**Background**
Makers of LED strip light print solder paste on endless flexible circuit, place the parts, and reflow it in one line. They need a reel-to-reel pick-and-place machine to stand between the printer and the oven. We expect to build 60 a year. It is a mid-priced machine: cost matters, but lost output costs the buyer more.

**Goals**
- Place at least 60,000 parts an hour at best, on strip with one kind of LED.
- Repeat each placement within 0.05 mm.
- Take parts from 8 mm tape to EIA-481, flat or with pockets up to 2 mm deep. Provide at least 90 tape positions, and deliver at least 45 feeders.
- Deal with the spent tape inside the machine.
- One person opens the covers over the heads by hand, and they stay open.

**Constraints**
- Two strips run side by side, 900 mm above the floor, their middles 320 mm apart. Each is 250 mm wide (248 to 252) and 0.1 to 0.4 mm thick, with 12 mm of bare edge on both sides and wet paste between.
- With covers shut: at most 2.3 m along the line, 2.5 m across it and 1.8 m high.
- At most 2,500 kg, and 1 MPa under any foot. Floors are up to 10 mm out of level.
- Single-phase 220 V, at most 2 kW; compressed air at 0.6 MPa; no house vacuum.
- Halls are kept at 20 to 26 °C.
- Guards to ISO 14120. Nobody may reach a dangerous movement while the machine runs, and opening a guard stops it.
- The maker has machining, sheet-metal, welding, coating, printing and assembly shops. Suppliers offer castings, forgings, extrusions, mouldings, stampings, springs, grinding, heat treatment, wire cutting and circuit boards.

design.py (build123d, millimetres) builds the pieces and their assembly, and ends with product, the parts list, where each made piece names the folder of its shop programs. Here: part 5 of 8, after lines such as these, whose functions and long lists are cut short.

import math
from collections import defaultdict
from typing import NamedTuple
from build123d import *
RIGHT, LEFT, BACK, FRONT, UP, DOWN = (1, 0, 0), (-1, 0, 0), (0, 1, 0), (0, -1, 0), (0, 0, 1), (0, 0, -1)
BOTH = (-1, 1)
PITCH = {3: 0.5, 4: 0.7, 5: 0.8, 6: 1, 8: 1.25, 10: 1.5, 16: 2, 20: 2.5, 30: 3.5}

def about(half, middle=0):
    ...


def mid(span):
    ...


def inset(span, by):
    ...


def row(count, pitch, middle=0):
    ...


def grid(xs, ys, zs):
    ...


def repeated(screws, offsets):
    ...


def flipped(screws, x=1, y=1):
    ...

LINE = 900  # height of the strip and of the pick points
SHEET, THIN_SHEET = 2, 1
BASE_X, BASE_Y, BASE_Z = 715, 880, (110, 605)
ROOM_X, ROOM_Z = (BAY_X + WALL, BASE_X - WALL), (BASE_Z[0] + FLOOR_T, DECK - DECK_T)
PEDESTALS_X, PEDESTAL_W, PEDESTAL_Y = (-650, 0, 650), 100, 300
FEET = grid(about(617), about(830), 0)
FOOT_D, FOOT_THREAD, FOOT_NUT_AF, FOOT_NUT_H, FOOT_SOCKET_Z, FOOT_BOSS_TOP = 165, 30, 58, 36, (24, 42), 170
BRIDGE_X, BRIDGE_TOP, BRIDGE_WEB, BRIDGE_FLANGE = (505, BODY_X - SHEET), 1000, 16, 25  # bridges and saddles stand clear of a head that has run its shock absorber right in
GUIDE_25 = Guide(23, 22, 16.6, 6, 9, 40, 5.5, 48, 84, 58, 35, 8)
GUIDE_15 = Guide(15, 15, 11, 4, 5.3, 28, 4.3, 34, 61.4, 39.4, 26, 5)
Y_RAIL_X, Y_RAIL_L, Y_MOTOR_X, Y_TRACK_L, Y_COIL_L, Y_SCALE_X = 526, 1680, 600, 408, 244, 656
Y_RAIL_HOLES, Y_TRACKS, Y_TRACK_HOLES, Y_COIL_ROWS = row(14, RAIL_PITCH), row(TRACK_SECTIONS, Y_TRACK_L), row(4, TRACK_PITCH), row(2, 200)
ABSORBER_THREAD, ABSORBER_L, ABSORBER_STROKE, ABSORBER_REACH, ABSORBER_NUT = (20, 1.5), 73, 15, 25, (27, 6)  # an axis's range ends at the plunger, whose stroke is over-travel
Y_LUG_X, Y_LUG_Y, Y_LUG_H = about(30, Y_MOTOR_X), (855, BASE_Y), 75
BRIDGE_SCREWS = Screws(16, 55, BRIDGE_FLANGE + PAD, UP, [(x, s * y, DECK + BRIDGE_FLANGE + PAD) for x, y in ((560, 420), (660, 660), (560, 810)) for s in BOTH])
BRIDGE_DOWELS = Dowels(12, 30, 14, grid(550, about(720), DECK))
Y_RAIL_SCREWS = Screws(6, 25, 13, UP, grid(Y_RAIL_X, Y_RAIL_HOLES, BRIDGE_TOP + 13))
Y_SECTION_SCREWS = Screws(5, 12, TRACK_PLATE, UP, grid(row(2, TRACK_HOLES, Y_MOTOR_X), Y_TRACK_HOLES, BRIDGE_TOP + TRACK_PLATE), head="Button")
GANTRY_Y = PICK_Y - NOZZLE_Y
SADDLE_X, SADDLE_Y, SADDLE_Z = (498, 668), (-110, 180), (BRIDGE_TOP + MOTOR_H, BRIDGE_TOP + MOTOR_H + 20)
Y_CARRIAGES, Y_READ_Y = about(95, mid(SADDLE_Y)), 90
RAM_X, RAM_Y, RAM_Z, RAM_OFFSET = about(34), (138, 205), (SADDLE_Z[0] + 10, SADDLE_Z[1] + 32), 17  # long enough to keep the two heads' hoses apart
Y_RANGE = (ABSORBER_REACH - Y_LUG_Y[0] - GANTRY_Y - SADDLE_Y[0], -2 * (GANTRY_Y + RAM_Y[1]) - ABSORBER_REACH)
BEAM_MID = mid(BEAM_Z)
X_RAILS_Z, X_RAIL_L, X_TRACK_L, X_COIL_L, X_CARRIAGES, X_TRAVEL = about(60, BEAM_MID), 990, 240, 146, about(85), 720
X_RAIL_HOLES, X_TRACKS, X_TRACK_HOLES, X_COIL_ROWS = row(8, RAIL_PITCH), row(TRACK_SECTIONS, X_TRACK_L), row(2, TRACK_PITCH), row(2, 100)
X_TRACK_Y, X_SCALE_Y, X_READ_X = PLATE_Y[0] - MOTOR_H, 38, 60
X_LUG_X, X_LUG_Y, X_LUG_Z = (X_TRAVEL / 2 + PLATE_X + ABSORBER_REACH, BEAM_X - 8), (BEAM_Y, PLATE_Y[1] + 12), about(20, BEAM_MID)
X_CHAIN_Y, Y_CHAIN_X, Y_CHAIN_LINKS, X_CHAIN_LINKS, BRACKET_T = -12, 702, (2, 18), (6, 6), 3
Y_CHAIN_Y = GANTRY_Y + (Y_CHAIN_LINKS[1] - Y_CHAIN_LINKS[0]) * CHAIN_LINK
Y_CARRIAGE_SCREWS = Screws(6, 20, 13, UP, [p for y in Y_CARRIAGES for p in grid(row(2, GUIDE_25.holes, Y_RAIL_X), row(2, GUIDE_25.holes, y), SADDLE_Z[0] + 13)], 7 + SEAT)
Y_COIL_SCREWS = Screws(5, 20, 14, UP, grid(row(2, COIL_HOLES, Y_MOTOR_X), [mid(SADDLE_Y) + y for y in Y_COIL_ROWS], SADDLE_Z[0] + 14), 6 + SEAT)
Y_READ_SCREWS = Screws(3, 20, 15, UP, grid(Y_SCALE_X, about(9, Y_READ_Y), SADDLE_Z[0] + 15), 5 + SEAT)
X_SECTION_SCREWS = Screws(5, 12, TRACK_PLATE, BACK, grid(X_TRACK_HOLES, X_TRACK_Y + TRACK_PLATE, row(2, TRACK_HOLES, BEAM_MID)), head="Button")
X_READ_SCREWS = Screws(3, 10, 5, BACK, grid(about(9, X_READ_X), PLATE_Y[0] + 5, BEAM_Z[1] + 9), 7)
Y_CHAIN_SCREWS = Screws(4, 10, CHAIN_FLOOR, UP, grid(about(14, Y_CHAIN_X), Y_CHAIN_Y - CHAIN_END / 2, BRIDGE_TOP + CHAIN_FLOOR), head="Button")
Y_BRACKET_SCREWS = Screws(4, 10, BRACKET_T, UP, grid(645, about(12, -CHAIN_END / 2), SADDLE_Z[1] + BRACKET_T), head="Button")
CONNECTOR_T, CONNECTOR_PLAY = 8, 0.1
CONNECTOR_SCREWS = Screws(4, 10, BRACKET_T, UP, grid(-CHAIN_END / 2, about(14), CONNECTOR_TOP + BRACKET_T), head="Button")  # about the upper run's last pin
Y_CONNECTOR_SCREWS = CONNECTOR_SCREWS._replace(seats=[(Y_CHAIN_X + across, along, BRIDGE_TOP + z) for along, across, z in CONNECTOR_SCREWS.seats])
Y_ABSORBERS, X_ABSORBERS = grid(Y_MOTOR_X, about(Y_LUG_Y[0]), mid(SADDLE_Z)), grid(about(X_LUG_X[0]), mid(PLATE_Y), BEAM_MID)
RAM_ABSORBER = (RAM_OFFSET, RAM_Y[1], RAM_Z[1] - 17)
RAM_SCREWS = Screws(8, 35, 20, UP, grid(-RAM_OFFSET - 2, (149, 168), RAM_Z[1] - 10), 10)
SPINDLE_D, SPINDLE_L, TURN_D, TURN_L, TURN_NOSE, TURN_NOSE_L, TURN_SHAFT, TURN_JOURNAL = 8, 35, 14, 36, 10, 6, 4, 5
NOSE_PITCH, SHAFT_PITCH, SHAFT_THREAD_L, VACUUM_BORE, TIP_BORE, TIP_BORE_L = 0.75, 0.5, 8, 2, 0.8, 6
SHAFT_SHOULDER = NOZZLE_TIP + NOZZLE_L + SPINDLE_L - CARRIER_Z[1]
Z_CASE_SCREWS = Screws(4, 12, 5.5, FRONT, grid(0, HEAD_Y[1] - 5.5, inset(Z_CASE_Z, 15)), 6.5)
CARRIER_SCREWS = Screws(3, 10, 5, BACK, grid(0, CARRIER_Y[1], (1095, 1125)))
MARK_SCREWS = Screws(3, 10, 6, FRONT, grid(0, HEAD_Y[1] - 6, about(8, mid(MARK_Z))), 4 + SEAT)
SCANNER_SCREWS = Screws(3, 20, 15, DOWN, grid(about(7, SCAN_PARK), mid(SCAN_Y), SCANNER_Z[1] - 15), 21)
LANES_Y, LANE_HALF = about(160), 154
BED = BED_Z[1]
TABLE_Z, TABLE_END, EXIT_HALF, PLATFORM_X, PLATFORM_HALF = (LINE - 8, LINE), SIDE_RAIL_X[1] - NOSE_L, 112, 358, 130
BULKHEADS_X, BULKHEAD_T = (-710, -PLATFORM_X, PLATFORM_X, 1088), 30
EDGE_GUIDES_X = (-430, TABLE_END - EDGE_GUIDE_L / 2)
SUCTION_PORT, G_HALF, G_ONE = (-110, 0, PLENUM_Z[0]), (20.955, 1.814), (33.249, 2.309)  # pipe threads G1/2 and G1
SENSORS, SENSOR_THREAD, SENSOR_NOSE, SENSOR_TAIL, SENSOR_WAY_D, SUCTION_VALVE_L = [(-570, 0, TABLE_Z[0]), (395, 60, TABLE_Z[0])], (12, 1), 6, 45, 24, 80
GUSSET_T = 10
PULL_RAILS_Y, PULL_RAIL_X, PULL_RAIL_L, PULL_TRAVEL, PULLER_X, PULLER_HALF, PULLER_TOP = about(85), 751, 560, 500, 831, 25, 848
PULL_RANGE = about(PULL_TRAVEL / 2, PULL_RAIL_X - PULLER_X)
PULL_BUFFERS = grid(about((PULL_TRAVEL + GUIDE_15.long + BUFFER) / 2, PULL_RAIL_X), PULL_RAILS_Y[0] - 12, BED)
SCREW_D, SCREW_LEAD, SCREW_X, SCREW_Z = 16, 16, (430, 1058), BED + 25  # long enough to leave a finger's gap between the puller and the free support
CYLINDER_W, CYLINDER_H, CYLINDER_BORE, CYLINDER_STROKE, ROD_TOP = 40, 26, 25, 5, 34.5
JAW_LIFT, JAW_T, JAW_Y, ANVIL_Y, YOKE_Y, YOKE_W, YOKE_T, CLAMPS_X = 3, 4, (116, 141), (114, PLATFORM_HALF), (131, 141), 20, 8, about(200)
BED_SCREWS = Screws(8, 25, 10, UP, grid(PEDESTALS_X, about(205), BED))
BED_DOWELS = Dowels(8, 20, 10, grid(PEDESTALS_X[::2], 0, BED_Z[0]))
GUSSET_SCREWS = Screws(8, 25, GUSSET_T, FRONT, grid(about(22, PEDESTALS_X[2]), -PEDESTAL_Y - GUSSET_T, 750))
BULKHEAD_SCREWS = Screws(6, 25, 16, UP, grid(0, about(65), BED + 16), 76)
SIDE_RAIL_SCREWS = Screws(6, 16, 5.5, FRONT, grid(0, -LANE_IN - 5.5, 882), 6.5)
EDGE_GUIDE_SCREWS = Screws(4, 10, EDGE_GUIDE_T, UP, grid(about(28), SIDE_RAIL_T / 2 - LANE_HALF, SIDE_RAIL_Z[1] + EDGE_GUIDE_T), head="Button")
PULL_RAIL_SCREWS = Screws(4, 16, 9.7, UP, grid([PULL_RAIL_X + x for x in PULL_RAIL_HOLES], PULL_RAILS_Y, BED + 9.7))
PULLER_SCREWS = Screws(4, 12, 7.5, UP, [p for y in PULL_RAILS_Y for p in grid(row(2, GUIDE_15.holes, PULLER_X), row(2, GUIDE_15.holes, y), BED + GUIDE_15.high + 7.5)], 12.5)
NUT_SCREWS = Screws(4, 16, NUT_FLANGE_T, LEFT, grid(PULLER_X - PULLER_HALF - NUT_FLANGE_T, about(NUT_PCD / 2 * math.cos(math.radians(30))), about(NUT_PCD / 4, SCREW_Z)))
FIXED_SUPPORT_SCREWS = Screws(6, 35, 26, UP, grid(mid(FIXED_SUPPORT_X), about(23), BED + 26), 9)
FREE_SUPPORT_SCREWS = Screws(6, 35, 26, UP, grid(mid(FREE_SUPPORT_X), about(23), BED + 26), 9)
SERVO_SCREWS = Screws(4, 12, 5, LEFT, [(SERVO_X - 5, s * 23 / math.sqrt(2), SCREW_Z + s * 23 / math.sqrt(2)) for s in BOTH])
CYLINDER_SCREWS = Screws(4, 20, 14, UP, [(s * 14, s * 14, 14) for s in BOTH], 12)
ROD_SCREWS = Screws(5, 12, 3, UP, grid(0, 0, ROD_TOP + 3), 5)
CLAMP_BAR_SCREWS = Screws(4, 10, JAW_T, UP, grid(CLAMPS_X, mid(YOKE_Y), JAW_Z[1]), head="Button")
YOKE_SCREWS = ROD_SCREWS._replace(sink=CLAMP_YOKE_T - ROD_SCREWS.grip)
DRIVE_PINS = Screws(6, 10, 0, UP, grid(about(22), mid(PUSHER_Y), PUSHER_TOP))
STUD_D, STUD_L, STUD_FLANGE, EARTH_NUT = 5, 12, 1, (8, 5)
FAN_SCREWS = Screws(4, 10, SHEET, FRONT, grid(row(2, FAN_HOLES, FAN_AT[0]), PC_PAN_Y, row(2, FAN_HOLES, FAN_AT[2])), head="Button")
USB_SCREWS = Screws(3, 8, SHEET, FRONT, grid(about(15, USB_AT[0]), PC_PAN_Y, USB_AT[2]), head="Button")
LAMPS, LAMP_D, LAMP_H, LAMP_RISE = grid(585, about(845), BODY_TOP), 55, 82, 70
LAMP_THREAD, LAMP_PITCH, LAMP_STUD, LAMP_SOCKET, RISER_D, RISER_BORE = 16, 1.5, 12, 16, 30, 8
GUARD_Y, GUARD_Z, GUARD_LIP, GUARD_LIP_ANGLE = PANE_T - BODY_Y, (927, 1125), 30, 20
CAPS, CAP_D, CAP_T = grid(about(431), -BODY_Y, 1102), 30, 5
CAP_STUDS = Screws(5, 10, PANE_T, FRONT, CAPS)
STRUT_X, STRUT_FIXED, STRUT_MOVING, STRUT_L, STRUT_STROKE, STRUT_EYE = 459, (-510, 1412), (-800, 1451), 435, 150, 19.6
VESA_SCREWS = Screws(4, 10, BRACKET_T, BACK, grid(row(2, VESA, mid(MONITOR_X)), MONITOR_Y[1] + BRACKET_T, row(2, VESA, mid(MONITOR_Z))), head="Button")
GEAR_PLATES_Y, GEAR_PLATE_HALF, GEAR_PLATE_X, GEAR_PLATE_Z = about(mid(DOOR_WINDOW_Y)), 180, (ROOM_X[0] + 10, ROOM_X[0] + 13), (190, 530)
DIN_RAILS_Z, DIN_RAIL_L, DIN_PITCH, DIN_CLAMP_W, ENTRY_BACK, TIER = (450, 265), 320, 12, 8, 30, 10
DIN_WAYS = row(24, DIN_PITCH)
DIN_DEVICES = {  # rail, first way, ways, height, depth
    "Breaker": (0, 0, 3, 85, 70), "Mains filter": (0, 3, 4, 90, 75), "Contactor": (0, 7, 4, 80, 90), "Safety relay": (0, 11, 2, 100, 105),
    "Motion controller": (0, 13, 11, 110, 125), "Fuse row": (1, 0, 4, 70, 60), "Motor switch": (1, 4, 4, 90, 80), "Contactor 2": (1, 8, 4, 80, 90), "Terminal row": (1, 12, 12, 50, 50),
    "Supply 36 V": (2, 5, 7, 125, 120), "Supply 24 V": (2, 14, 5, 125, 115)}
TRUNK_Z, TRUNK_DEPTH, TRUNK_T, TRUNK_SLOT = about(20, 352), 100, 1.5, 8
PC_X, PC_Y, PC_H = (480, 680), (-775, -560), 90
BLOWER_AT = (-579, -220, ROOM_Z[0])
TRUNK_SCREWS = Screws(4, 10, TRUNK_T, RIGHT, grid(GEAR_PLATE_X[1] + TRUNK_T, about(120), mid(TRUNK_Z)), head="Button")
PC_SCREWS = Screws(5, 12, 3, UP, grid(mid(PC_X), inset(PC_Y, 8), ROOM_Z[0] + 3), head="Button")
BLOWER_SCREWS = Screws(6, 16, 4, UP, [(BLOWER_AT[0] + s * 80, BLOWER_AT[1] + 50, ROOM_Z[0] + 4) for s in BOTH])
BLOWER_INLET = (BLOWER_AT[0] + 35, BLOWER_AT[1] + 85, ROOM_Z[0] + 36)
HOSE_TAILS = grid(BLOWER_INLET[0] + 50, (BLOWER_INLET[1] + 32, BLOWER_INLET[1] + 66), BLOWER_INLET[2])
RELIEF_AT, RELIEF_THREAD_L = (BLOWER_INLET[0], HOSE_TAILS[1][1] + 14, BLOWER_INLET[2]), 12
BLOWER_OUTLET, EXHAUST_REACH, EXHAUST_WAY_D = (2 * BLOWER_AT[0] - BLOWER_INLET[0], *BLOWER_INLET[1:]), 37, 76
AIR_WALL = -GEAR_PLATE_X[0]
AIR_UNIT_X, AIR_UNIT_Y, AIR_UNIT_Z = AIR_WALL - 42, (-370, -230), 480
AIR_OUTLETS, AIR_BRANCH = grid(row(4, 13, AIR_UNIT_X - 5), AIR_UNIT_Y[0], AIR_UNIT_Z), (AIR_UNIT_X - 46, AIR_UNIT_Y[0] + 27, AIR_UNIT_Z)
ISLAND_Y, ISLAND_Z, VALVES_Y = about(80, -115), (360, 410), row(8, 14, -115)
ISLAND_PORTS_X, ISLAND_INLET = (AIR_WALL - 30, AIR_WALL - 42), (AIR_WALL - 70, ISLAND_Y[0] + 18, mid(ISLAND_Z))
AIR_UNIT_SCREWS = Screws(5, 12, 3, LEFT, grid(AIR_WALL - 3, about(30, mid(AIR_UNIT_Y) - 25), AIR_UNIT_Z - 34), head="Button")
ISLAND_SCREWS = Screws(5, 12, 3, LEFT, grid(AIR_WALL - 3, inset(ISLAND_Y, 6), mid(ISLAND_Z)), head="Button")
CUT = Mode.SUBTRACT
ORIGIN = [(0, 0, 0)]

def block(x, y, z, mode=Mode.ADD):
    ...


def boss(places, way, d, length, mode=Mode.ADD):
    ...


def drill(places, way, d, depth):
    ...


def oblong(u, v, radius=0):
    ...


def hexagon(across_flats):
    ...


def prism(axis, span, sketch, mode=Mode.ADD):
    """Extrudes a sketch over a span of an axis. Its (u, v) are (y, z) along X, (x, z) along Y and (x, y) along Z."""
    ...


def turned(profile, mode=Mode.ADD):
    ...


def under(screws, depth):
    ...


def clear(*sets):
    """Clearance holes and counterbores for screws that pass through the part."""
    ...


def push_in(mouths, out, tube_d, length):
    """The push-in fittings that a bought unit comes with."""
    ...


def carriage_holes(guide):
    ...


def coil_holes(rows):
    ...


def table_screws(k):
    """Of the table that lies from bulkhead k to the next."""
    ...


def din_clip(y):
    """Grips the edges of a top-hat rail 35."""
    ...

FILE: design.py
def make_din_device(name):
    """The wires enter from above and below, behind their screws."""
    _, _, ways, high, deep = DIN_DEVICES[name]
    y, shoulder = about(ways * DIN_PITCH / 2), deep - ENTRY_BACK / 2
    with BuildPart() as device:
        block((4, shoulder), y, about(high / 2))
        block((4, deep), y, about(high / 2 - 16))
        din_clip(y)
        drill(grid(shoulder, row(ways, DIN_PITCH), about(high / 2 - 8)), LEFT, 5, 6)
    return device.part


def make_end_clamp():
    with BuildPart() as clamp:
        prism("Y", about(DIN_CLAMP_W / 2), oblong((4, 36), about(24), 3))
        din_clip(about(DIN_CLAMP_W / 2))
        drill(grid(36, 0, 0), LEFT, 5, 10)
    return clamp.part


def make_wiring_duct():
    x = (GEAR_PLATE_X[1], GEAR_PLATE_X[1] + TRUNK_DEPTH)
    with BuildPart() as duct:
        block(x, about(DIN_RAIL_L / 2), TRUNK_Z)
        block(inset(x, TRUNK_T), about(DIN_RAIL_L / 2), inset(TRUNK_Z, TRUNK_T), CUT)
        block((mid(x), x[1]), about(DIN_RAIL_L / 2), inset(TRUNK_Z, 10), CUT)
        with Locations(*grid(mid(x) + 2, DIN_WAYS, mid(TRUNK_Z))):
            Box(TRUNK_DEPTH - 12, TRUNK_SLOT, TRUNK_Z[1] - TRUNK_Z[0], mode=CUT)
        clear(TRUNK_SCREWS)
    return duct.part


def make_computer():
    floor = ROOM_Z[0]
    with BuildPart() as computer:
        block(PC_X, PC_Y, (floor, floor + PC_SCREWS.grip))
        block(PC_X, inset(PC_Y, 16), (floor, floor + PC_H))
        with Locations(*grid(row(14, 13, mid(PC_X)), mid(PC_Y), floor + PC_H)):
            Box(8, PC_Y[1] - PC_Y[0], 30, mode=CUT)  # fins
        clear(PC_SCREWS)
    return computer.part


def make_blower():
    x, y, floor = BLOWER_AT
    with BuildPart() as blower:
        block(about(92, x), (y - 60, y + 70), (floor, floor + BLOWER_SCREWS.grip))
        boss(grid(x, y - 100, floor + 112), BACK, 205, 65)
        fillet(blower.edges().filter_by(GeomType.CIRCLE), 22)
        boss(grid(x, y - 35, floor + 122), BACK, 112, 140)  # motor
        block(about(62, x), (y - 50, y + 85), (floor, floor + 62))  # silencers
        drill([BLOWER_INLET, BLOWER_OUTLET], FRONT, G_ONE[0], 30)
        clear(BLOWER_SCREWS)
    return blower.part


# ---- Air and vacuum
def make_air_unit():
    """From the inlet at its rear end: filter-regulator with gauge, two dump valves in series, pressure switch, and the outlets."""
    x, (front, rear), z = AIR_UNIT_X, AIR_UNIT_Y, AIR_UNIT_Z
    regulator, valve = rear - 30, rear - 72
    with BuildPart() as unit:
        block((AIR_WALL - AIR_UNIT_SCREWS.grip, AIR_WALL), (front + 5, valve + 20), (z - 44, z + 15))
        block((x, AIR_WALL), about(15, valve), about(15, z))
        prism("Y", inset(AIR_UNIT_Y, 10), oblong(about(20, x), about(20, z), 4))
        prism("Y", (front + 10, front + 44), oblong((x - 36, x + 22), about(20, z), 4))
        for y, way, d, length in ((regulator, UP, 30, 58), (regulator, DOWN, 36, 95), (regulator, DOWN, 10, 110), (about(10, valve), UP, 18, 32)):
            boss(grid(x, y, z), way, d, length)
        block(about(11, x), about(20, valve), (z + 32, z + 50))  # one plug for both solenoids
        boss(grid(x, regulator, z), LEFT, 38, 42)
        push_in(grid(x, rear, z), BACK, 6, 10)
        push_in(AIR_OUTLETS, FRONT, 6, 10)
        push_in([AIR_BRANCH], LEFT, 6, 10)
        clear(AIR_UNIT_SCREWS)
    return unit.part


def make_valve_island():
    low, high = ISLAND_Z
    with BuildPart() as island:
        block((AIR_WALL - ISLAND_SCREWS.grip, AIR_WALL), ISLAND_Y, ISLAND_Z)
        block((AIR_WALL - 60, AIR_WALL), inset(ISLAND_Y, 12), ISLAND_Z)
        for y in VALVES_Y:
            block((AIR_WALL - 90, AIR_WALL - 60), about(6, y), (low, high + 20))
        push_in(grid(ISLAND_PORTS_X, VALVES_Y[1:-1], high + 8), UP, 4, 8)
        push_in(grid(ISLAND_PORTS_X, VALVES_Y[::7], high + 8), UP, 6, 8)
        push_in([ISLAND_INLET], LEFT, 6, 10)
        clear(ISLAND_SCREWS)
    return island.part


def make_suction_branch():
    x, y, z = BLOWER_INLET
    length = RELIEF_AT[1] + RELIEF_THREAD_L - y
    with BuildPart() as branch:
        boss(grid(x, y - 14, z), BACK, G_ONE[0], length + 14)
        prism("Y", (y, y + 14), Pos(x, z) * hexagon(41))
        boss(HOSE_TAILS, LEFT, 19, HOSE_TAILS[0][0] - x)
        drill(grid(x, y - 14, z), BACK, 26, length + 14)
        drill(HOSE_TAILS, LEFT, 15, HOSE_TAILS[0][0] - x)
    return branch.part


def make_relief_valve():
    """On the branch's far end. Its sprung poppet lets air in through the filter at 70 mbar, which cools the blower."""
    with BuildPart() as valve:
        prism("Z", (0, 20), hexagon(41))
        turned([(0, 20), (17, 20), (17, 42), (20, 42), (20, 60, 3), (0, 60)])
        drill(ORIGIN, UP, G_ONE[0], RELIEF_THREAD_L + 4)
        drill(ORIGIN, UP, 26, 38)
    return valve.part


def make_exhaust_silencer():
    """Turns the blower's warm air down through the floor."""
    x, y, z = BLOWER_OUTLET
    mouth = grid(x, y + EXHAUST_REACH, BASE_Z[0] + 2)
    with BuildPart() as silencer:
        boss(grid(x, y - 14, z), BACK, G_ONE[0], EXHAUST_REACH + 14)
        prism("Y", (y, y + 14), Pos(x, z) * hexagon(41))
        boss(mouth, UP, 40, z + 20 - mouth[0][2])
        drill(grid(x, y - 14, z), BACK, 26, EXHAUST_REACH + 14)
        drill(mouth, UP, 30, z + 15 - mouth[0][2])
    return silencer.part


def make_suction_valve():
    with BuildPart() as valve:
        prism("Z", (-50, 0), oblong(about(22), about(22), 6))
        boss(ORIGIN, UP, G_HALF[0], 9)
        boss(ORIGIN, DOWN, 19, SUCTION_VALVE_L)
        boss(grid(0, 0, -25), BACK, 32, 42)  # solenoid
        drill(grid(0, 0, 9), DOWN, 15, SUCTION_VALVE_L + 9)
    return valve.part


def make_strip_sensor():
    """Screwed into the table from below, up to its collar: the lens lies 2 under the strip, and sees nothing else."""
    with BuildPart() as sensor:
        boss(grid(0, 0, -SENSOR_TAIL), UP, SENSOR_THREAD[0], SENSOR_TAIL + SENSOR_NOSE)
        prism("Z", (-5, 0), hexagon(17))
        drill(grid(0, 0, SENSOR_NOSE), DOWN, 9, 0.5)
    return sensor.part


# ---- Bill of materials
AL, STEEL, SHEET_STEEL, STAINLESS = "aluminium 6061-T6", "mild steel S235", "steel DC01", "stainless steel 304"
WHITE, GREY, BLACK, CLEAR_AL, BLACK_AL = "#e4e4e6 paint", "#bdbcb9 paint", "#242424 paint", "aluminium", "#26272e anodised aluminium"
MADE = {
    ("cast iron GJL-300", BLACK): ["Base", "Bridge"],
    ("aluminium A356", CLEAR_AL): ["Beam"],
    ("steel C45", "zinc steel"): ["Foot stem", "Foot nut"],
    ("steel C45", "chrome"): ["Foot pad"],
    (AL, CLEAR_AL): ["Right saddle", "Left saddle", "Ram block", "Manifold", "Edge guide", "Entry table", "Exit table", "Platform", "Plenum", "Gripper", "Clamp yoke", "Bank sole", "Bank post", "Middle post",
                     "Bank plate", "Stop rail", "Handle bar", "Handle post", "Pane cap", "Lamp riser"],
    (AL, BLACK_AL): ["Carriage plate", "Head body", "Lane bed", "Gusset", "Bulkhead", "Motor bulkhead", "Near side rail", "Far side rail", "Puller"],
    ("aluminium 5052-H32", BLACK_AL): ["X chain bracket", "Y chain bracket", "Button panel"],
    ("aluminium 7075-T6", CLEAR_AL): ["Spindle carrier"],
    ("aluminium A380", CLEAR_AL): ["Feeder body"],
    ("acetal (POM)", "white plastic"): ["Pinch roller"],
    ("rubber NBR", "black rubber"): ["Peel roller"],
    ("FR4", "#1d6b3a plastic"): ["Head board", "Feeder board", "Bus board"],
    ("stainless steel 420", "stainless steel"): ["Spindle", "Nozzle"],
    ("stainless steel 17-4PH", "stainless steel"): ["Sprocket"],
    ("stainless spring steel 301", "stainless steel"): ["Tape guide"],
    ("tool steel D2", "ground steel"): ["Fixed blade", "Moving blade"],
    ("phosphor bronze", "bronze"): ["Blade gib", "Back gib"],
    (STAINLESS, "stainless steel"): ["Clamp bar", "Tape chute", "Tape deflector", "Reject tray", "Feeder cover"],
    (SHEET_STEEL, "#a19e9b paint"): ["Cross cover", "Cutter apron", "Cutter guard", "Tape guard", "Hopper"],
    (SHEET_STEEL, BLACK): ["Bay filler", "Bank blank", "Bin ledge", "Bin box", "Bin front"],
    (SHEET_STEEL, GREY): ["Front left cover", "Front right cover", "Rear left cover", "Rear right cover", "Door", "Hood guard"],
    (SHEET_STEEL, WHITE): ["Air pan", "Computer pan", "Plain skin", "Lamp skin", "Console skin", "Outer cheek", "Jamb", "Left jamb", "Entry panel", "Exit panel", "Roof", "Monitor arm", "Console shell", "Console end",
                           "Mouse shelf", "Keyboard shelf"],
    (STEEL, WHITE): ["Frame foot", "Frame post", "Frame rail", "Frame beam", "Jamb boss"],
    (STEEL, BLACK): ["Hood rail", "Hood rib"],
    ("galvanised steel DX51D", "zinc steel"): ["Drive plate", "Power plate"],
    ("acrylic", "#242424 plastic"): ["Hood pane"],
    ("acrylic", "#0a96dc plastic"): ["Hood trim"],
    ("PET", "#f0f0f0 plastic"): ["Mouse pad"],
}


def thread(d, pitch, start, end, male=False):
    start, end = (p if isinstance(p, tuple) else (0, 0, p) for p in (start, end))
    return {"male": male, "d": d, "pitch": pitch, "from": start, "to": end}


def threads_for(screws):
    return [thread(screws.d, PITCH[screws.d], a, b) for a, b in zip(under(screws, screws.grip), under(screws, screws.length + 1.5 * PITCH[screws.d]))]


def absorber_thread(place, way, wall):
    return thread(*ABSORBER_THREAD, place, tuple(Vector(place) + Vector(way) * wall))


def pipe_thread(port, length, male=False):
    return thread(*G_ONE, port, tuple(Vector(port) + (0, length, 0)), male)


def tapped_down(places, d, deep):
    return [thread(d, PITCH[d], (x, y, z), (x, y, z - deep)) for x, y, z in places]


def bought(name, material, finish, grams, threads=()):
    return {"bought": name, "material": material, "finish": finish, "grams": grams} | ({"threads": list(threads)} if threads else {})


Y_MOTOR = f"linear motor 420 N, peak 900 N, coil 244 x 77, track in sections of {Y_TRACK_L}"
X_MOTOR = f"linear motor 210 N, peak 450 N, coil 146 x 77, track in sections of {X_TRACK_L}"
Y_CHAIN, X_CHAIN = (f"drag chain 18 x 37 inside, R 75, travel {travel}, with end connectors" for travel in (1100, 744))
CONNECTOR_THREADS = tapped_down(under(CONNECTOR_SCREWS, BRACKET_T), CONNECTOR_SCREWS.d, CONNECTOR_T - CONNECTOR_PLAY)
Z_MOTOR = "slim linear motor module 36 V, for 16 pitch, stroke 52, 8 N, peak 24 N, with ball guide and encoder"
TURN_MOTOR = "hollow-shaft servo motor 14 mm, 24 V, 6 mN m, with preloaded ball bearings and rotary vacuum seal"
SCAN_STAGE = "miniature linear motor stage 36 V, stroke 192, 12 N, with ball guide and encoder"
SERVO = "servo motor 230 V 100 W, 0.32 N m, 3000 rpm, flange 40, plain shaft"
BALL_SCREW = f"ball screw and nut 16 x 16, thread {SCREW_X[1] - SCREW_X[0]} long, 7.1 kN"
FIXED_SUPPORT, FREE_SUPPORT = "fixed-end bearing block for a 12 mm journal, two-hole foot", "free-end bearing block for a 10 mm journal, two-hole foot"
CLAMP_CYLINDER, CUTTER_CYLINDER = "thin air cylinder 25 x 5, inside thread M5, with push-in elbows", "guided air cylinder 40 x 50, with push-in elbows"
INDEX_MOTOR, PEEL_MOTOR = "flat gear motor 24 V 3 W, 0.15 N m, with encoder", "flat gear motor 24 V 1 W, 0.03 N m"
GAS_SPRING = f"gas spring with eyes 6/15, stroke {STRUT_STROKE}, length {STRUT_L}, 220 N"
FAN, MONITOR, LOCK = "axial fan 80 x 80 x 25 with brushless motor, 24 V 2.4 W", "monitor 13 inch, 12 V 15 W, VESA 75", "quarter-turn cam lock 22 mm, grip 36"
STOP_BUTTON = "emergency stop button 22 mm, 40 mm head, twist release, 2 NC, with legend plate"
HOOD_HINGE_L, DOOR_HINGE_L = 900, 450
HOOD_HINGE, DOOR_HINGE = f"piano hinge 60 x {HOOD_HINGE_L}", f"piano hinge 60 x {DOOR_HINGE_L}"
BOUGHT = {
    "Y rail": bought("profile rail 25, 1680 long", "bearing steel", "ground steel", 5390),
    "X rail": bought("profile rail 15, 990 long", "bearing steel", "ground steel", 1435),
    "Puller rail": bought("profile rail 15, 560 long", "bearing steel", "ground steel", 810),
    "Carriage 25": bought("profile rail carriage 25, standard, 26.5 kN", "bearing steel", "ground steel", 510, tapped_down(carriage_holes(GUIDE_25), 6, GUIDE_25.deep)),
    "Carriage 15": bought("profile rail carriage 15, standard, 11.4 kN", "bearing steel", "ground steel", 180, tapped_down(carriage_holes(GUIDE_15), 4, GUIDE_15.deep)),
    "Y magnet track": bought(Y_MOTOR, "steel and NdFeB magnet", "nickel", 1660),
    "Y coil": bought(Y_MOTOR, "steel, copper and epoxy", "black plastic", 2600, tapped_down(coil_holes(Y_COIL_ROWS), 5, 7.5)),
    "X magnet track": bought(X_MOTOR, "steel and NdFeB magnet", "nickel", 975),
    "X coil": bought(X_MOTOR, "steel, copper and epoxy", "black plastic", 1500, tapped_down(coil_holes(X_COIL_ROWS), 5, 7.5)),
    "Y scale": bought("self-adhesive steel tape scale, 20 micron, 1680 long", "steel", "brass", 50),
    "X scale": bought("self-adhesive steel tape scale, 20 micron, 990 long", "steel", "brass", 30),
    "Y read head": bought("optical read head 5 V, 1 micron, with limit sensors, top mount", "aluminium", "black plastic", 40, threads_for(Y_READ_SCREWS)),
    "X read head": bought("optical read head 5 V, 1 micron, with limit sensors, side mount", "aluminium", "black plastic", 40, threads_for(X_READ_SCREWS)),
    "Y drag chain": bought(Y_CHAIN, "pa6 glass filled", "black plastic", 350),
    "Y chain connector": bought(Y_CHAIN, "pa6 glass filled, brass inserts", "black plastic", 25, CONNECTOR_THREADS),
    "X drag chain": bought(X_CHAIN, "pa6 glass filled", "black plastic", 250),
    "X chain connector": bought(X_CHAIN, "pa6 glass filled, brass inserts", "black plastic", 25, CONNECTOR_THREADS),
    "Shock absorber": bought("high-energy hydraulic shock absorber M20 x 1.5, stroke 15, 80 J, 5 m/s", "steel", "nickel", 150,
                             [thread(*ABSORBER_THREAD, ABSORBER_REACH - ABSORBER_STROKE, ABSORBER_REACH - ABSORBER_STROKE - ABSORBER_L, True)]),
    "Absorber nut": bought("lock nut M20 x 1.5", "steel", "zinc steel", 15, [thread(*ABSORBER_THREAD, 0, ABSORBER_NUT[1])]),
    "Buffer": bought("stop buffer 15 x 15, one stud M4", "polyurethane on steel", "black rubber", 6, [thread(4, 0.7, 0, -8, True)]),
    "Z motor case": bought(Z_MOTOR, "aluminium and copper", "dark grey paint", 150, threads_for(Z_CASE_SCREWS)),
    "Z motor slider": bought(Z_MOTOR, "steel and NdFeB magnet", "nickel", 45, threads_for(CARRIER_SCREWS)),
    "Turn motor case": bought(TURN_MOTOR, "steel and copper", "black paint", 26, [thread(TURN_NOSE, NOSE_PITCH, 0, -TURN_NOSE_L, True)]),
    "Turn motor shaft": bought(TURN_MOTOR, "stainless steel", "stainless steel", 4, [thread(TURN_SHAFT, SHAFT_PITCH, SHAFT_SHOULDER, SHAFT_SHOULDER - SHAFT_THREAD_L, True)]),
    "Return spring": bought("extension spring 0.55 x 7, free length 48, 0.053 N/mm, initial tension 0.6 N", "spring steel", "steel", 2.6),
    "Nozzle seal": bought("O-ring 2.3 x 1, 40 Shore", "rubber NBR", "black rubber", 0.01),
    "Valve bank": bought("vacuum ejector bank 24 V 10 W, ten stations with valves, filters, sensors and base gasket", "aluminium and pbt", "light grey plastic", 480),
    "Mark camera": bought("camera 29 mm, 12 V 3 W, with lens and ring light", "aluminium", "black paint", 95, threads_for(MARK_SCREWS)),
    "Part camera": bought("line camera 12 V 5 W, with prism arm and light", "aluminium", "black paint", 140),
    "Scan stage case": bought(SCAN_STAGE, "aluminium and NdFeB magnet", "dark grey paint", 380),
    "Scan stage slider": bought(SCAN_STAGE, "steel and copper", "steel", 55, threads_for(SCANNER_SCREWS)),
    "Puller motor case": bought(SERVO, "aluminium and steel", "black paint", 435),
    "Puller motor shaft": bought(SERVO, "steel C45", "steel", 30),
    "Ball screw": bought(BALL_SCREW, "bearing steel", "bright steel", 950),
    "Ball nut": bought(BALL_SCREW, "bearing steel", "grey steel", 228),
    "Fixed support housing": bought(FIXED_SUPPORT, "steel C45", "blackened steel", 361),
    "Fixed support inner": bought(FIXED_SUPPORT, "bearing steel", "ground steel", 39),
    "Free support housing": bought(FREE_SUPPORT, "steel C45", "blackened steel", 258),
    "Free support bearing": bought(FREE_SUPPORT, "bearing steel", "ground steel", 20),
    "Coupling": bought("torque-limiting bellows coupling with two clamp hubs, 25 x 42, bore 8, set to 0.2 N m", "aluminium hubs, stainless steel bellows", "aluminium", 45),
    "Clamp cylinder body": bought(CLAMP_CYLINDER, "aluminium", "aluminium", 85),
    "Clamp cylinder rod": bought(CLAMP_CYLINDER, "stainless steel", "stainless steel", 20, threads_for(ROD_SCREWS)),
    "Cutter cylinder body": bought(CUTTER_CYLINDER, "aluminium", "aluminium", 1400),
    "Cutter cylinder rod": bought(CUTTER_CYLINDER, "steel", "steel", 900, threads_for(DRIVE_PINS)),
    "Drive pin": bought("hardened locating pin 8 x 8, with socket and stud M6 x 10", "steel", "ground steel", 5, [thread(DRIVE_PINS.d, PITCH[DRIVE_PINS.d], 0, -DRIVE_PINS.length, True)]),
    "Index motor case": bought(INDEX_MOTOR, "steel and copper", "dark grey paint", 90),
    "Index motor shaft": bought(INDEX_MOTOR, "steel", "steel", 1.5),
    "Peel motor case": bought(PEEL_MOTOR, "steel and copper", "dark grey paint", 32),
    "Peel motor shaft": bought(PEEL_MOTOR, "steel", "steel", 1.5),
    "Keypad": bought("membrane keypad, two keys, self-adhesive, 8.4 x 25", "pet", "dark grey plastic", 0.3),
    "Contact block": bought("spring pin connector, 5 pins at 4 mm, right angle, surface mount, 24 V 2 A", "lcp and brass", "brass", 1),
    "Gas spring tube": bought(GAS_SPRING, STEEL, "black paint", 115),
    "Gas spring rod": bought(GAS_SPRING, "steel C35", "chrome", 65),
    "Shoulder screw": bought("shoulder screw 6 x 20, short thread M5", "steel", "blackened steel", 8, [thread(5, 0.8, 0, -5, True)]),
    "Hood hinge fixed leaf": bought(HOOD_HINGE, STAINLESS, "stainless steel", 410),
    "Hood hinge moving leaf": bought(HOOD_HINGE, STAINLESS, "stainless steel", 350),
    "Door hinge fixed leaf": bought(DOOR_HINGE, STAINLESS, "stainless steel", 205),
    "Door hinge moving leaf": bought(DOOR_HINGE, STAINLESS, "stainless steel", 175),

    **dict.fromkeys(("Hood switch", "Bin switch"), bought("coded magnetic interlock switch 24 V, 2 NC, makes at 5 mm", "pbt", "red plastic", 40)),
    **dict.fromkeys(("Hood magnet", "Bin magnet"), bought("coded magnet for an interlock, self-adhesive", "pbt", "red plastic", 35)),
    "Stop sleeve": bought("rubber bush 16 x 22 x 9", "rubber NBR", "black rubber", 2),
    "Lock body": bought(LOCK, "zinc", "chrome", 45, [thread(22, 1, 0, -20, True)]),
    "Lock cam": bought(LOCK, "steel", "zinc steel", 42),
    "Earth stud": bought("weld stud M5 x 12, for earth", STEEL, "copper", 2, [thread(STUD_D, PITCH[STUD_D], STUD_FLANGE, STUD_L, True)]),
    "Earth nut": bought("nut M5 with captive toothed washer", "steel", "zinc steel", 2, [thread(STUD_D, PITCH[STUD_D], 0, EARTH_NUT[1])]),
    "Panel nut M22": bought("panel nut M22 x 1", "brass", "nickel", 5, [thread(22, 1, 0, 3)]),
    "Panel nut M16": bought("lock nut M16 x 1.5", "brass", "nickel", 4, [thread(16, 1.5, 0, 3)]),
    "Panel nut M10": bought("panel nut M10 x 1", "brass", "nickel", 2, [thread(10, 1, 0, 3)]),
    "Air fitting": bought("bulkhead push-in fitting, 6 mm tube, M10 x 1", "brass", "#7fa08a plastic", 14, [thread(10, 1, 0, -16, True)]),
    "Air tap": bought("self-sealing bulkhead push-in fitting with stop valve, 6 mm tube, M10 x 1", "brass", "#7fa08a plastic", 16, [thread(10, 1, 0, -16, True)]),
    "Gland": bought("cable gland M16 x 1.5", "pa6", "black plastic", 8, [thread(16, 1.5, 0, -10, True)]),
    "Grommet": bought("diaphragm grommet for a 24 mm hole in 2 mm sheet", "rubber", "black rubber", 2),
    "Isolator": bought("main isolator 2 pole 230 V 20 A, 22 mm centre fixing", "pa6", "red plastic", 95, [thread(22, 1, 0, -14, True)]),
    "Push button": bought("metal push button 22 mm, flush, 28 mm bezel, lit 24 V", STAINLESS, "stainless steel", 34, [thread(22, 1, 0, -16, True)]),
    "Stop body": bought(STOP_BUTTON, "pa6", "#d8480f plastic", 45, [thread(22, 1, 0, -16, True)]),
    "Stop head": bought(STOP_BUTTON, "pa6", "#d8261c plastic", 15),
    "Stop guard": bought("guard collar for a 22 mm emergency stop", "pa6", "#e6df2a plastic", 50),
    "Fan frame": bought(FAN, "pbt, glass-filled", "black plastic", 44, threads_for(FAN_SCREWS)),
    "Fan rotor": bought(FAN, "pbt, glass-filled", "dark grey plastic", 30),
    "USB socket": bought("panel USB socket, type A, 5 V", "pvc", "light grey plastic", 12, threads_for(USB_SCREWS)),
    "Signal lamp": bought("three-colour signal lamp 55 mm, LED 24 V 3 W", "PC", "#c9ccd8 plastic", 130, [thread(LAMP_THREAD, LAMP_PITCH, 0, -LAMP_STUD, True)]),
    "Monitor case": bought(MONITOR, "steel and glass", "#2a2a2a plastic", 1900, threads_for(VESA_SCREWS)),
    "Monitor screen": bought(MONITOR, "glass", "#0668a6 plastic", 250),
    "Servo drive": bought("two-axis servo drive 2 x 0.75 kW, 230 V, with quick stop and dynamic brake, 80 x 168 x 170", "aluminium and pc", "dark grey plastic", 2200),
    "DIN rail": bought("top-hat rail 35 x 7.5, 320 long", "steel", "zinc steel", 110),
    "Short DIN rail": bought("top-hat rail 35 x 7.5, 200 long", "steel", "zinc steel", 70),
    "End clamp": bought("screw end clamp for top-hat rail 35, 8 wide", "pa6 and steel", "grey plastic", 12),
    "Wiring duct": bought("slotted wiring duct 40 x 100 with retaining lips, 320 long", "pvc", "grey plastic", 130),
    "Breaker": bought("circuit breaker 2 pole 230 V C16, rail mount", "pa6", "white plastic", 220),
    "Mains filter": bought("mains filter 230 V 16 A, rail mount", "steel", "zinc steel", 400),
    "Contactor": bought("contactor 3 pole 230 V 18 A, with mirror contact, coil 24 V, rail mount", "pa6", "light grey plastic", 480),
    "Safety relay": bought("safety relay 24 V, two channels, feedback loop, instant and 0.3 s delayed contacts, rail mount", "pa6", "yellow plastic", 190),
    "Motion controller": bought("motion controller 24 V 12 W, rail mount", "pc", "dark grey plastic", 600),
    "Supply 24 V": bought("power supply 230 V to 24 V 240 W, rail mount", "aluminium", "aluminium", 950),
    "Supply 36 V": bought("power supply 230 V to 36 V 480 W, rail mount", "aluminium", "aluminium", 1500),
    "Terminal row": bought("row of terminals 4 mm2, rail mount", "pa6", "grey plastic", 220),
    "Fuse row": bought("row of eight two-level fuse terminals, with fuses 5 x 20 of 0.5 to 5 A, rail mount", "pa6", "black plastic", 200),
    "Motor switch": bought("motor protection circuit breaker 230 V, 1.1 to 1.6 A, rail mount", "pa6", "light grey plastic", 280),
    "Computer": bought("fanless industrial computer 24 V 60 W, with a 12 V outlet", "aluminium", "dark grey paint", 3600),
    "Blower": bought("side channel blower 230 V 0.2 kW, 40 m3/h, 80 mbar", "aluminium", "aluminium", 7000, [pipe_thread(port, -22) for port in (BLOWER_INLET, BLOWER_OUTLET)]),
    "Suction branch": bought("two-way hose manifold, swivel nut G1, far end G1, tails 19", "brass", "brass", 310, [pipe_thread(BLOWER_INLET, -14, True), pipe_thread(RELIEF_AT, RELIEF_THREAD_L, True)]),
    "Relief valve": bought("vacuum relief valve G1, set to 70 mbar, with inlet filter", "aluminium", "aluminium", 150, [thread(*G_ONE, 0, RELIEF_THREAD_L + 4)]),
    "Exhaust silencer": bought("elbow silencer, swivel nut G1", "aluminium", "aluminium", 140, [pipe_thread(BLOWER_OUTLET, -14, True)]),
    "Suction valve": bought("vacuum solenoid valve 3/2, G1/2 with seal, tail 19, 24 V 6 W", "aluminium", "dark grey paint", 340, [thread(*G_HALF, 0, 9, True)]),
    "Air unit": bought("air service unit G1/4, 800 L/min: filter-regulator, gauge, monitored double dump valve 24 V 4 W, pressure switch, five outlets", "aluminium and pc", "light grey paint", 900),
    "Valve island": bought("valve island 24 V 8 W, eight 5/2 solenoid valves, with push-in ports and silencers", "aluminium and pbt", "light grey plastic", 980),
    "Strip sensor": bought("photoelectric sensor M12 with collar, background suppression, 1 to 15 mm, PNP 24 V", "brass", "nickel", 30, [thread(*SENSOR_THREAD, 0, SENSOR_NOSE, True)]),
}
ODD_SCREWS = {"Button screw M4x8": {"finish": "nickel"}, "Button screw M5x8": {"finish": "brass"},
              "Countersunk screw M3x5": bought("small head countersunk socket screw M3 x 5, head 5 x 1", "steel", "nickel", 0.3, [thread(3, PITCH[3], -1, -5, True)]),
              "Flat screw M3x5": bought("extra low head socket screw M3 x 5, head 6 x 0.8", "steel", "nickel", 0.4, [thread(3, PITCH[3], 0, -5, True)])}
MADE_THREADS = {
    "Base": [thread(FOOT_THREAD, PITCH[FOOT_THREAD], (x, y, BASE_Z[0]), (x, y, FOOT_BOSS_TOP)) for x, y, _ in FEET],
    "Bridge": [absorber_thread(place, (0, s, 0), Y_LUG_Y[1] - Y_LUG_Y[0]) for s, place in zip(BOTH, Y_ABSORBERS)],
    "Beam": [absorber_thread(place, (s, 0, 0), X_LUG_X[1] - X_LUG_X[0]) for s, place in zip(BOTH, X_ABSORBERS)],
    "Ram block": [absorber_thread(RAM_ABSORBER, FRONT, RAM_Y[1] - SADDLE_Y[1])],
    **{name: [thread(*SENSOR_THREAD, sensor, (*sensor[:2], LINE))] for name, sensor in zip(("Entry table", "Exit table"), SENSORS)},
    "Foot stem": [thread(FOOT_THREAD, PITCH[FOOT_THREAD], FOOT_BOSS_TOP - 5, FOOT_SOCKET_Z[1] + 16, True)],
    "Foot nut": [thread(FOOT_THREAD, PITCH[FOOT_THREAD], 0, FOOT_NUT_H)],
    "Spindle": [thread(TURN_SHAFT, SHAFT_PITCH, SPINDLE_L, SPINDLE_L - SHAFT_THREAD_L - 2 * SHAFT_PITCH)],
    "Pane cap": [thread(CAP_STUDS.d, PITCH[CAP_STUDS.d], 0, -CAP_STUDS.length, True)],
    "Hood guard": [thread(CAP_STUDS.d, PITCH[CAP_STUDS.d], (x, GUARD_Y, z), (x, GUARD_Y + SHEET, z)) for x, _, z in CAPS],
    "Lamp riser": [thread(LAMP_THREAD, LAMP_PITCH, 0, -LAMP_STUD, True), thread(LAMP_THREAD, LAMP_PITCH, LAMP_RISE, LAMP_RISE - LAMP_SOCKET)],
}


# ---- Assembly: each copy is placed once, in the order in which the fitter puts it in
PLACES, BODIES = defaultdict(list), defaultdict(list, frame=[])
ORDER, JOINS, JOINTS, STOPS, LOOPS, COUPLES, DRIVES, SPRINGS, CABLES, TOOLS = ([] for _ in range(10))
HERE, HALF_TURN = Location(), Rot(0, 0, 180)
ENDS = {"front": HERE, "rear": HALF_TURN}


def facing(point, way):
    return Plane(point, x_dir=BACK if abs(way[0]) == 1 else RIGHT, z_dir=way).location


class Module:
    """Places copies and joints about a module's origin, on one moving body, in one list of steps."""

    def __init__(self, origin=HERE, body="frame", steps=ORDER):
        self.origin, self.body, self.steps = origin, body, steps

    def at(self, place):
        return Module(self.origin * place, self.body, self.steps)

    def on(self, body):
        return Module(self.origin, body, self.steps)

    def aside(self):
        return Module(self.origin, self.body, [])

    def point(self, point):
        return [round(v, 3) for v in (self.origin * Pos(point)).position]

    def way(self, way):
        return [round(v, 5) for v in (self.origin * Pos(way)).position - self.origin.position]

    def copy(self, piece, place=HERE):
        PLACES[piece].append(self.origin * place)
        BODIES[self.body].append(f"{piece}-{len(PLACES[piece])}")
        return BODIES[self.body][-1]

    def step(self, names, way, travel):
        self.steps.append({"put": names, "from": self.way(way), "travel": travel})
        return names

    def put(self, piece, way, place=HERE, travel=40):
        return self.step([self.copy(piece, place)], way, travel)[0]

    def put_all(self, piece, way, places, travel=40):
        return self.step([self.copy(piece, place) for place in places], way, travel)

    def put_unit(self, fixed, moving, body, way, place=HERE, travel=40, inner=HERE):
        return self.step([self.copy(fixed, place), self.on(body).copy(moving, place * inner)], way, travel)

    def screw(self, *sets, room=2):
        for s in sets:
            piece = f"{s.head} screw M{s.d}x{s.length}"
            BOUGHT[piece] = {"bought": f"{'ISO4762' if s.head == 'Cap' else 'ISO7380'} M{s.d}x{s.length}"} | ODD_SCREWS.get(piece, {})
            self.put_all(piece, s.out, [facing(p, s.out) for p in s.seats], s.length + s.sink + room)

    def dowel(self, pins):
        piece = f"Dowel {pins.d}x{pins.length}"
        BOUGHT[piece] = {"bought": f"ISO2338 {pins.d}x{pins.length}"}
        join("press", "Base-1", *self.put_all(piece, UP, [Pos(x, y, z - pins.deep) for x, y, z in pins.places], pins.length + 5))

    def absorber(self, at, way):
        """Screwed in from the side that is struck, and locked."""
        absorber = self.put("Shock absorber", way, facing(at, way), ABSORBER_L)
        self.put("Absorber nut", way, facing(at, way), ABSORBER_L)
        return absorber

    def nut(self, size, points, out, grip):
        """Draws parts that look out of a panel tight from behind it."""
        inward = tuple(-v for v in out)
        self.put_all(f"Panel nut M{size}", inward, [facing(Vector(p) + Vector(inward) * grip, inward) for p in points], 50)

    def mount(self, name, group, way, travel):
        self.steps.append({"group": name, "steps": group.steps})
        self.step([f"@{name}"], way, travel)

    def detour(self, *moves):
        """The last step's way has corners: its moves, from its place outward."""
        self.steps[-1] = {"put": self.steps[-1]["put"], "path": [self.way(move) for move in moves]}

    def rolled_away(self, names, move):
        """These copies stand off their place during the last two steps: a piece and its screws."""
        for step in self.steps[-2:]:
            step["aside"] = dict.fromkeys(names, self.way(move))

    def joint(self, name, kind, at, axis, limits=None, **more):
        """The body that it moves has the joint's name."""
        JOINTS.append({"name": name, "type": kind, "on": self.body, "moves": name, "at": self.point(at), "axis": self.way(axis)} | ({"range": list(limits)} if limits else {}) | more)
        return self.on(name)


class Line:
    """A cable or hose, laid from corner to corner in a module's coordinates. A move names only what changes."""

    def __init__(self, module, start, d, finish, radius):
        self.module, self.d, self.finish, self.radius, self.corners = module, d, finish, radius, []
        self.to(*start)

    def on(self, module):
        self.module = module
        return self

    def to(self, x=None, y=None, z=None, r=None):
        last = (self.module.origin.inverse() * Pos(self.corners[-1][1])).position if self.corners else Vector()
        point = tuple(old if new is None else new for old, new in zip(last, (x, y, z)))
        self.corners.append((self.module.body, Vector(self.module.point(point)), r or self.radius))
        return self

    def end(self, *point, **move):
        corners = self.to(*point, **move).corners
        ways = [(b[1] - a[1]).normalized() for a, b in zip(corners, corners[1:])]
        through = []
        for (body, corner, radius), before, after in zip(corners, ways[:1] + ways, ways + ways[-1:]):
            tangent = radius * (after - before).length / (after + before).length
            for place, way in ((corner - before * tangent, before), (corner + after * tangent, after)):
                if not through or math.dist(place, through[-1][1]) > 0.5:
                    through.append([body, [round(v, 2) for v in place], [round(v, 3) for v in way]])
        CABLES.append({"d": self.d, "finish": self.finish, "through": through})


def hose(module, start, d, finish="blue plastic"):
    return Line(module, start, d, finish, 10 * d)


def cable(module, start, d, finish="black rubber"):
    return Line(module, start, d, finish, 3 * d)


def join(kind, first, *others):
    JOINS.extend([first, other, kind] for other in others)


def stop(joint, at, *between):
    STOPS.append({"joint": joint, "at": at, "between": list(between)})


def drive(joint, by, rated, peak, speed):
    DRIVES.append({"joint": joint, "by": list(by), "rated": rated, "peak": peak, "speed": speed, "brake": False})


def fit_base(machine):
    machine.steps.append({"put": [machine.copy("Base")]})
    for place in map(Pos, FEET):
        foot = machine.at(place).aside()
        pad, stem = foot.put("Foot pad", UP), foot.put("Foot stem", UP)
        join("press", stem, pad)
        foot.put("Foot nut", UP, Pos(0, 0, BASE_Z[0] - FOOT_NUT_H), 100)
        machine.mount(f"foot {len(PLACES['Foot pad'])}", foot, DOWN, 70)


def fit_puller(lane, end):
    puller = lane.joint(f"{end} puller", "slide", (PULLER_X, 0, SCREW_Z), RIGHT, PULL_RANGE)
    rotor = lane.joint(f"{end} puller screw", "hinge", (SCREW_X[0], 0, SCREW_Z), RIGHT)
    lane.put_all("Puller rail", UP, map(Pos, grid(PULL_RAIL_X, PULL_RAILS_Y, BED)), 120)
    lane.screw(PULL_RAIL_SCREWS)
    carriages = puller.put_all("Carriage 15", LEFT, [Pos(PULLER_X, y, BED) * HALF_TURN for y in PULL_RAILS_Y])
    lane.detour((-395, 0, 0), (0, 0, 120))
    for limit, buffer in zip(PULL_RANGE, lane.put_all("Buffer", UP, map(Pos, PULL_BUFFERS))):
        stop(puller.body, limit, carriages[0], buffer)
    unit = puller.aside()
    slide = unit.put("Puller", UP)
    nut, screw = unit.put_unit("Ball nut", "Ball screw", rotor.body, LEFT, travel=270)
    unit.screw(NUT_SCREWS)
    fixed = unit.on("frame").put_unit("Fixed support housing", "Fixed support inner", rotor.body, LEFT, travel=60)
    free = unit.on("frame").put_unit("Free support housing", "Free support bearing", rotor.body, RIGHT)
    lane.mount(f"{end} puller and screw", unit, UP, 120)
    puller.screw(PULLER_SCREWS)
    lane.screw(FIXED_SUPPORT_SCREWS, FREE_SUPPORT_SCREWS)
    coupling = rotor.put("Coupling", LEFT, travel=60)
    motor = lane.put_unit("Puller motor case", "Puller motor shaft", rotor.body, LEFT)
    lane.screw(SERVO_SCREWS, room=90)
    join("press", screw, fixed[1], free[1])
    join("clamp", coupling, screw, motor[1])
    COUPLES.append({"follows": rotor.body, "drive": puller.body, "ratio": -360 / SCREW_LEAD, "between": [screw, nut], "unit": True})
    drive(puller.body, motor, 70, 70, 800)  # what the coupling passes of the motor's 110 N
    return puller, slide


def fit_jaws(lane, puller, slide, end):
    top = puller.at(Pos(PULLER_X, 0, PULLER_TOP))
    gripper = top.joint(f"{end} gripper", "slide", (0, 0, ROD_TOP), UP, (-JAW_LIFT, 0))
    cylinder = top.put_unit("Clamp cylinder body", "Clamp cylinder rod", gripper.body, UP, travel=60)
    top.screw(CYLINDER_SCREWS)
    stop(gripper.body, -JAW_LIFT, gripper.put("Gripper", UP), slide)
    stop(gripper.body, 0, *cylinder)
    gripper.screw(ROD_SCREWS)
    drive(gripper.body, cylinder, 200, 240, 100)
    clamp = lane.joint(f"{end} clamp", "slide", (0, 0, BED + ROD_TOP), UP, (-JAW_LIFT, 0))
    for place in map(Pos, grid(CLAMPS_X, 0, BED)):
        cylinder = lane.put_unit("Clamp cylinder body", "Clamp cylinder rod", clamp.body, UP, place * HALF_TURN)
        lane.at(place).screw(CYLINDER_SCREWS)
        clamp.put("Clamp yoke", UP, place)
        clamp.at(place).screw(YOKE_SCREWS)
    stop(clamp.body, 0, *cylinder)
    drive(clamp.body, cylinder, 400, 480, 100)
    return clamp


def fit_lanes(machine):
    machine.dowel(BED_DOWELS)
    machine.put("Lane bed", UP)
    machine.screw(BED_SCREWS)
    machine.put("Gusset", FRONT)
    machine.put("Gusset", BACK, Pos(0, 2 * PEDESTAL_Y + GUSSET_T, 0))
    machine.screw(GUSSET_SCREWS, flipped(GUSSET_SCREWS, 1, -1))
    for end, y in zip(ENDS, LANES_Y):
        lane = machine.at(Pos(0, y, 0))
        ladder = lane.aside()
        ladder.put("Near side rail", FRONT)
        for x in BULKHEADS_X:
            ladder.put("Motor bulkhead" if x == PLATFORM_X else "Bulkhead", BACK, Pos(x, 0, 0))
        ladder.put("Far side rail", BACK)
        rail_screws = repeated(SIDE_RAIL_SCREWS, grid(BULKHEADS_X, 0, 0))
        ladder.screw(rail_screws, flipped(rail_screws, 1, -1))
        lane.mount(f"{end} lane frame", ladder, UP, 120)
        lane.screw(repeated(BULKHEAD_SCREWS, grid(BULKHEADS_X, 0, 0)))
        clamp = fit_jaws(lane, *fit_puller(lane, end), end)
        suction = lane.aside()
        platform = suction.put("Platform", UP)
        join("glue", suction.put("Plenum", DOWN), platform)
        suction.put("Suction valve", DOWN, Pos(SUCTION_PORT))
        lane.mount(f"{end} platform", suction, UP, 130)
        for piece, sensor in zip(("Entry table", "Exit table"), SENSORS):
            table = lane.aside()
            table.put(piece, UP)
            table.put("Strip sensor", DOWN, Pos(sensor))
            lane.mount(f"{end} {piece.lower()}", table, UP, 60)
        lane.screw(*map(table_screws, range(3)))
        for side in ENDS.values():
            bar = clamp.put("Clamp bar", UP, side)
            clamp.at(side).screw(CLAMP_BAR_SCREWS)
            for guide in (lane.at(Pos(x, 0, 0) * side) for x in EDGE_GUIDES_X):
                guide.put("Edge guide", UP)
                guide.screw(EDGE_GUIDE_SCREWS)
        stop(clamp.body, -JAW_LIFT, bar, platform)


def along_y(x, y):
    return Pos(x, y, BRIDGE_TOP) * Rot(0, 0, 90)


def fit_bridge(side):
    side.dowel(BRIDGE_DOWELS)
    bridge = side.put("Bridge", UP, travel=320)
    side.screw(BRIDGE_SCREWS)
    side.put("Y rail", UP, along_y(Y_RAIL_X, 0))
    side.screw(Y_RAIL_SCREWS)
    for y in Y_TRACKS[1:-1]:
        fit_y_track(side, 1, y)
    join("glue", side.put("Y scale", UP, along_y(Y_SCALE_X, 0)), bridge)


def fit_y_track(half, s, y):
    track = half.put("Y magnet track", UP, along_y(s * Y_MOTOR_X, y))
    half.at(Pos(0, y, 0)).screw(flipped(Y_SECTION_SCREWS, s))
    return track


def fit_saddle(half, gantry, s, piece):
    """Built over the bare end of the magnets' seat; the carriages hold the air gap as it is rolled onto the middle sections."""
    first = len(BODIES[gantry.body])
    for y in Y_CARRIAGES[::-1]:
        gantry.put("Carriage 25", FRONT, along_y(s * Y_RAIL_X, y), 380)
    unit = gantry.aside()
    saddle, coil = unit.put(piece, UP), unit.put("Y coil", DOWN, along_y(s * Y_MOTOR_X, mid(SADDLE_Y)))
    unit.put("Y read head", DOWN, Pos((s - 1) * Y_SCALE_X, 0, 0))
    unit.screw(flipped(Y_COIL_SCREWS, s), flipped(Y_READ_SCREWS, s))
    gantry.mount(f"{gantry.body} {piece.lower()}", unit, UP, 60)
    gantry.screw(flipped(Y_CARRIAGE_SCREWS, s))
    track = fit_y_track(half, s, Y_TRACKS[0])
    half.rolled_away(BODIES[gantry.body][first:], (0, -GANTRY_Y - mid(SADDLE_Y), 0))
    return saddle, (track, coil)


def fit_gantry(half, end):
    gantry = half.at(Pos(0, GANTRY_Y, 0)).joint(f"{end} y", "slide", (0, 0, SADDLE_Z[0]), BACK, Y_RANGE)
    rams = []
    for s, piece in zip(BOTH, ("Left saddle", "Right saddle")):
        outer = half.absorber((s * Y_MOTOR_X, *Y_ABSORBERS[0][1:]), BACK)
        saddle, motor = fit_saddle(half, gantry, s, piece)
        nose = gantry.at(Pos(s * Y_MOTOR_X, 0, 0))
        rams.append(nose.put("Ram block", UP))
        nose.screw(RAM_SCREWS)
        inner = nose.absorber(RAM_ABSORBER, BACK)
    stop(gantry.body, Y_RANGE[0], saddle, outer)
    drive(gantry.body, motor, 840, 1800, 2000)  # two coils, one at each end of the beam
    half.step([half.copy("Y drag chain", along_y(Y_CHAIN_X, Y_CHAIN_Y)), gantry.copy("Y chain connector", along_y(Y_CHAIN_X, 0))], UP, 40)
    half.screw(Y_CHAIN_SCREWS)
    gantry.put("Y chain bracket", UP)
    gantry.screw(Y_BRACKET_SCREWS, Y_CONNECTOR_SCREWS)
    return gantry, (rams[0], inner)


def on_beam(x, y, z):
    return facing((x, y, z), BACK)


def fit_x_track(gantry, x):
    track = gantry.put("X magnet track", BACK, on_beam(x, X_TRACK_Y, BEAM_MID))
    gantry.at(Pos(x, 0, 0)).screw(X_SECTION_SCREWS)
    return track
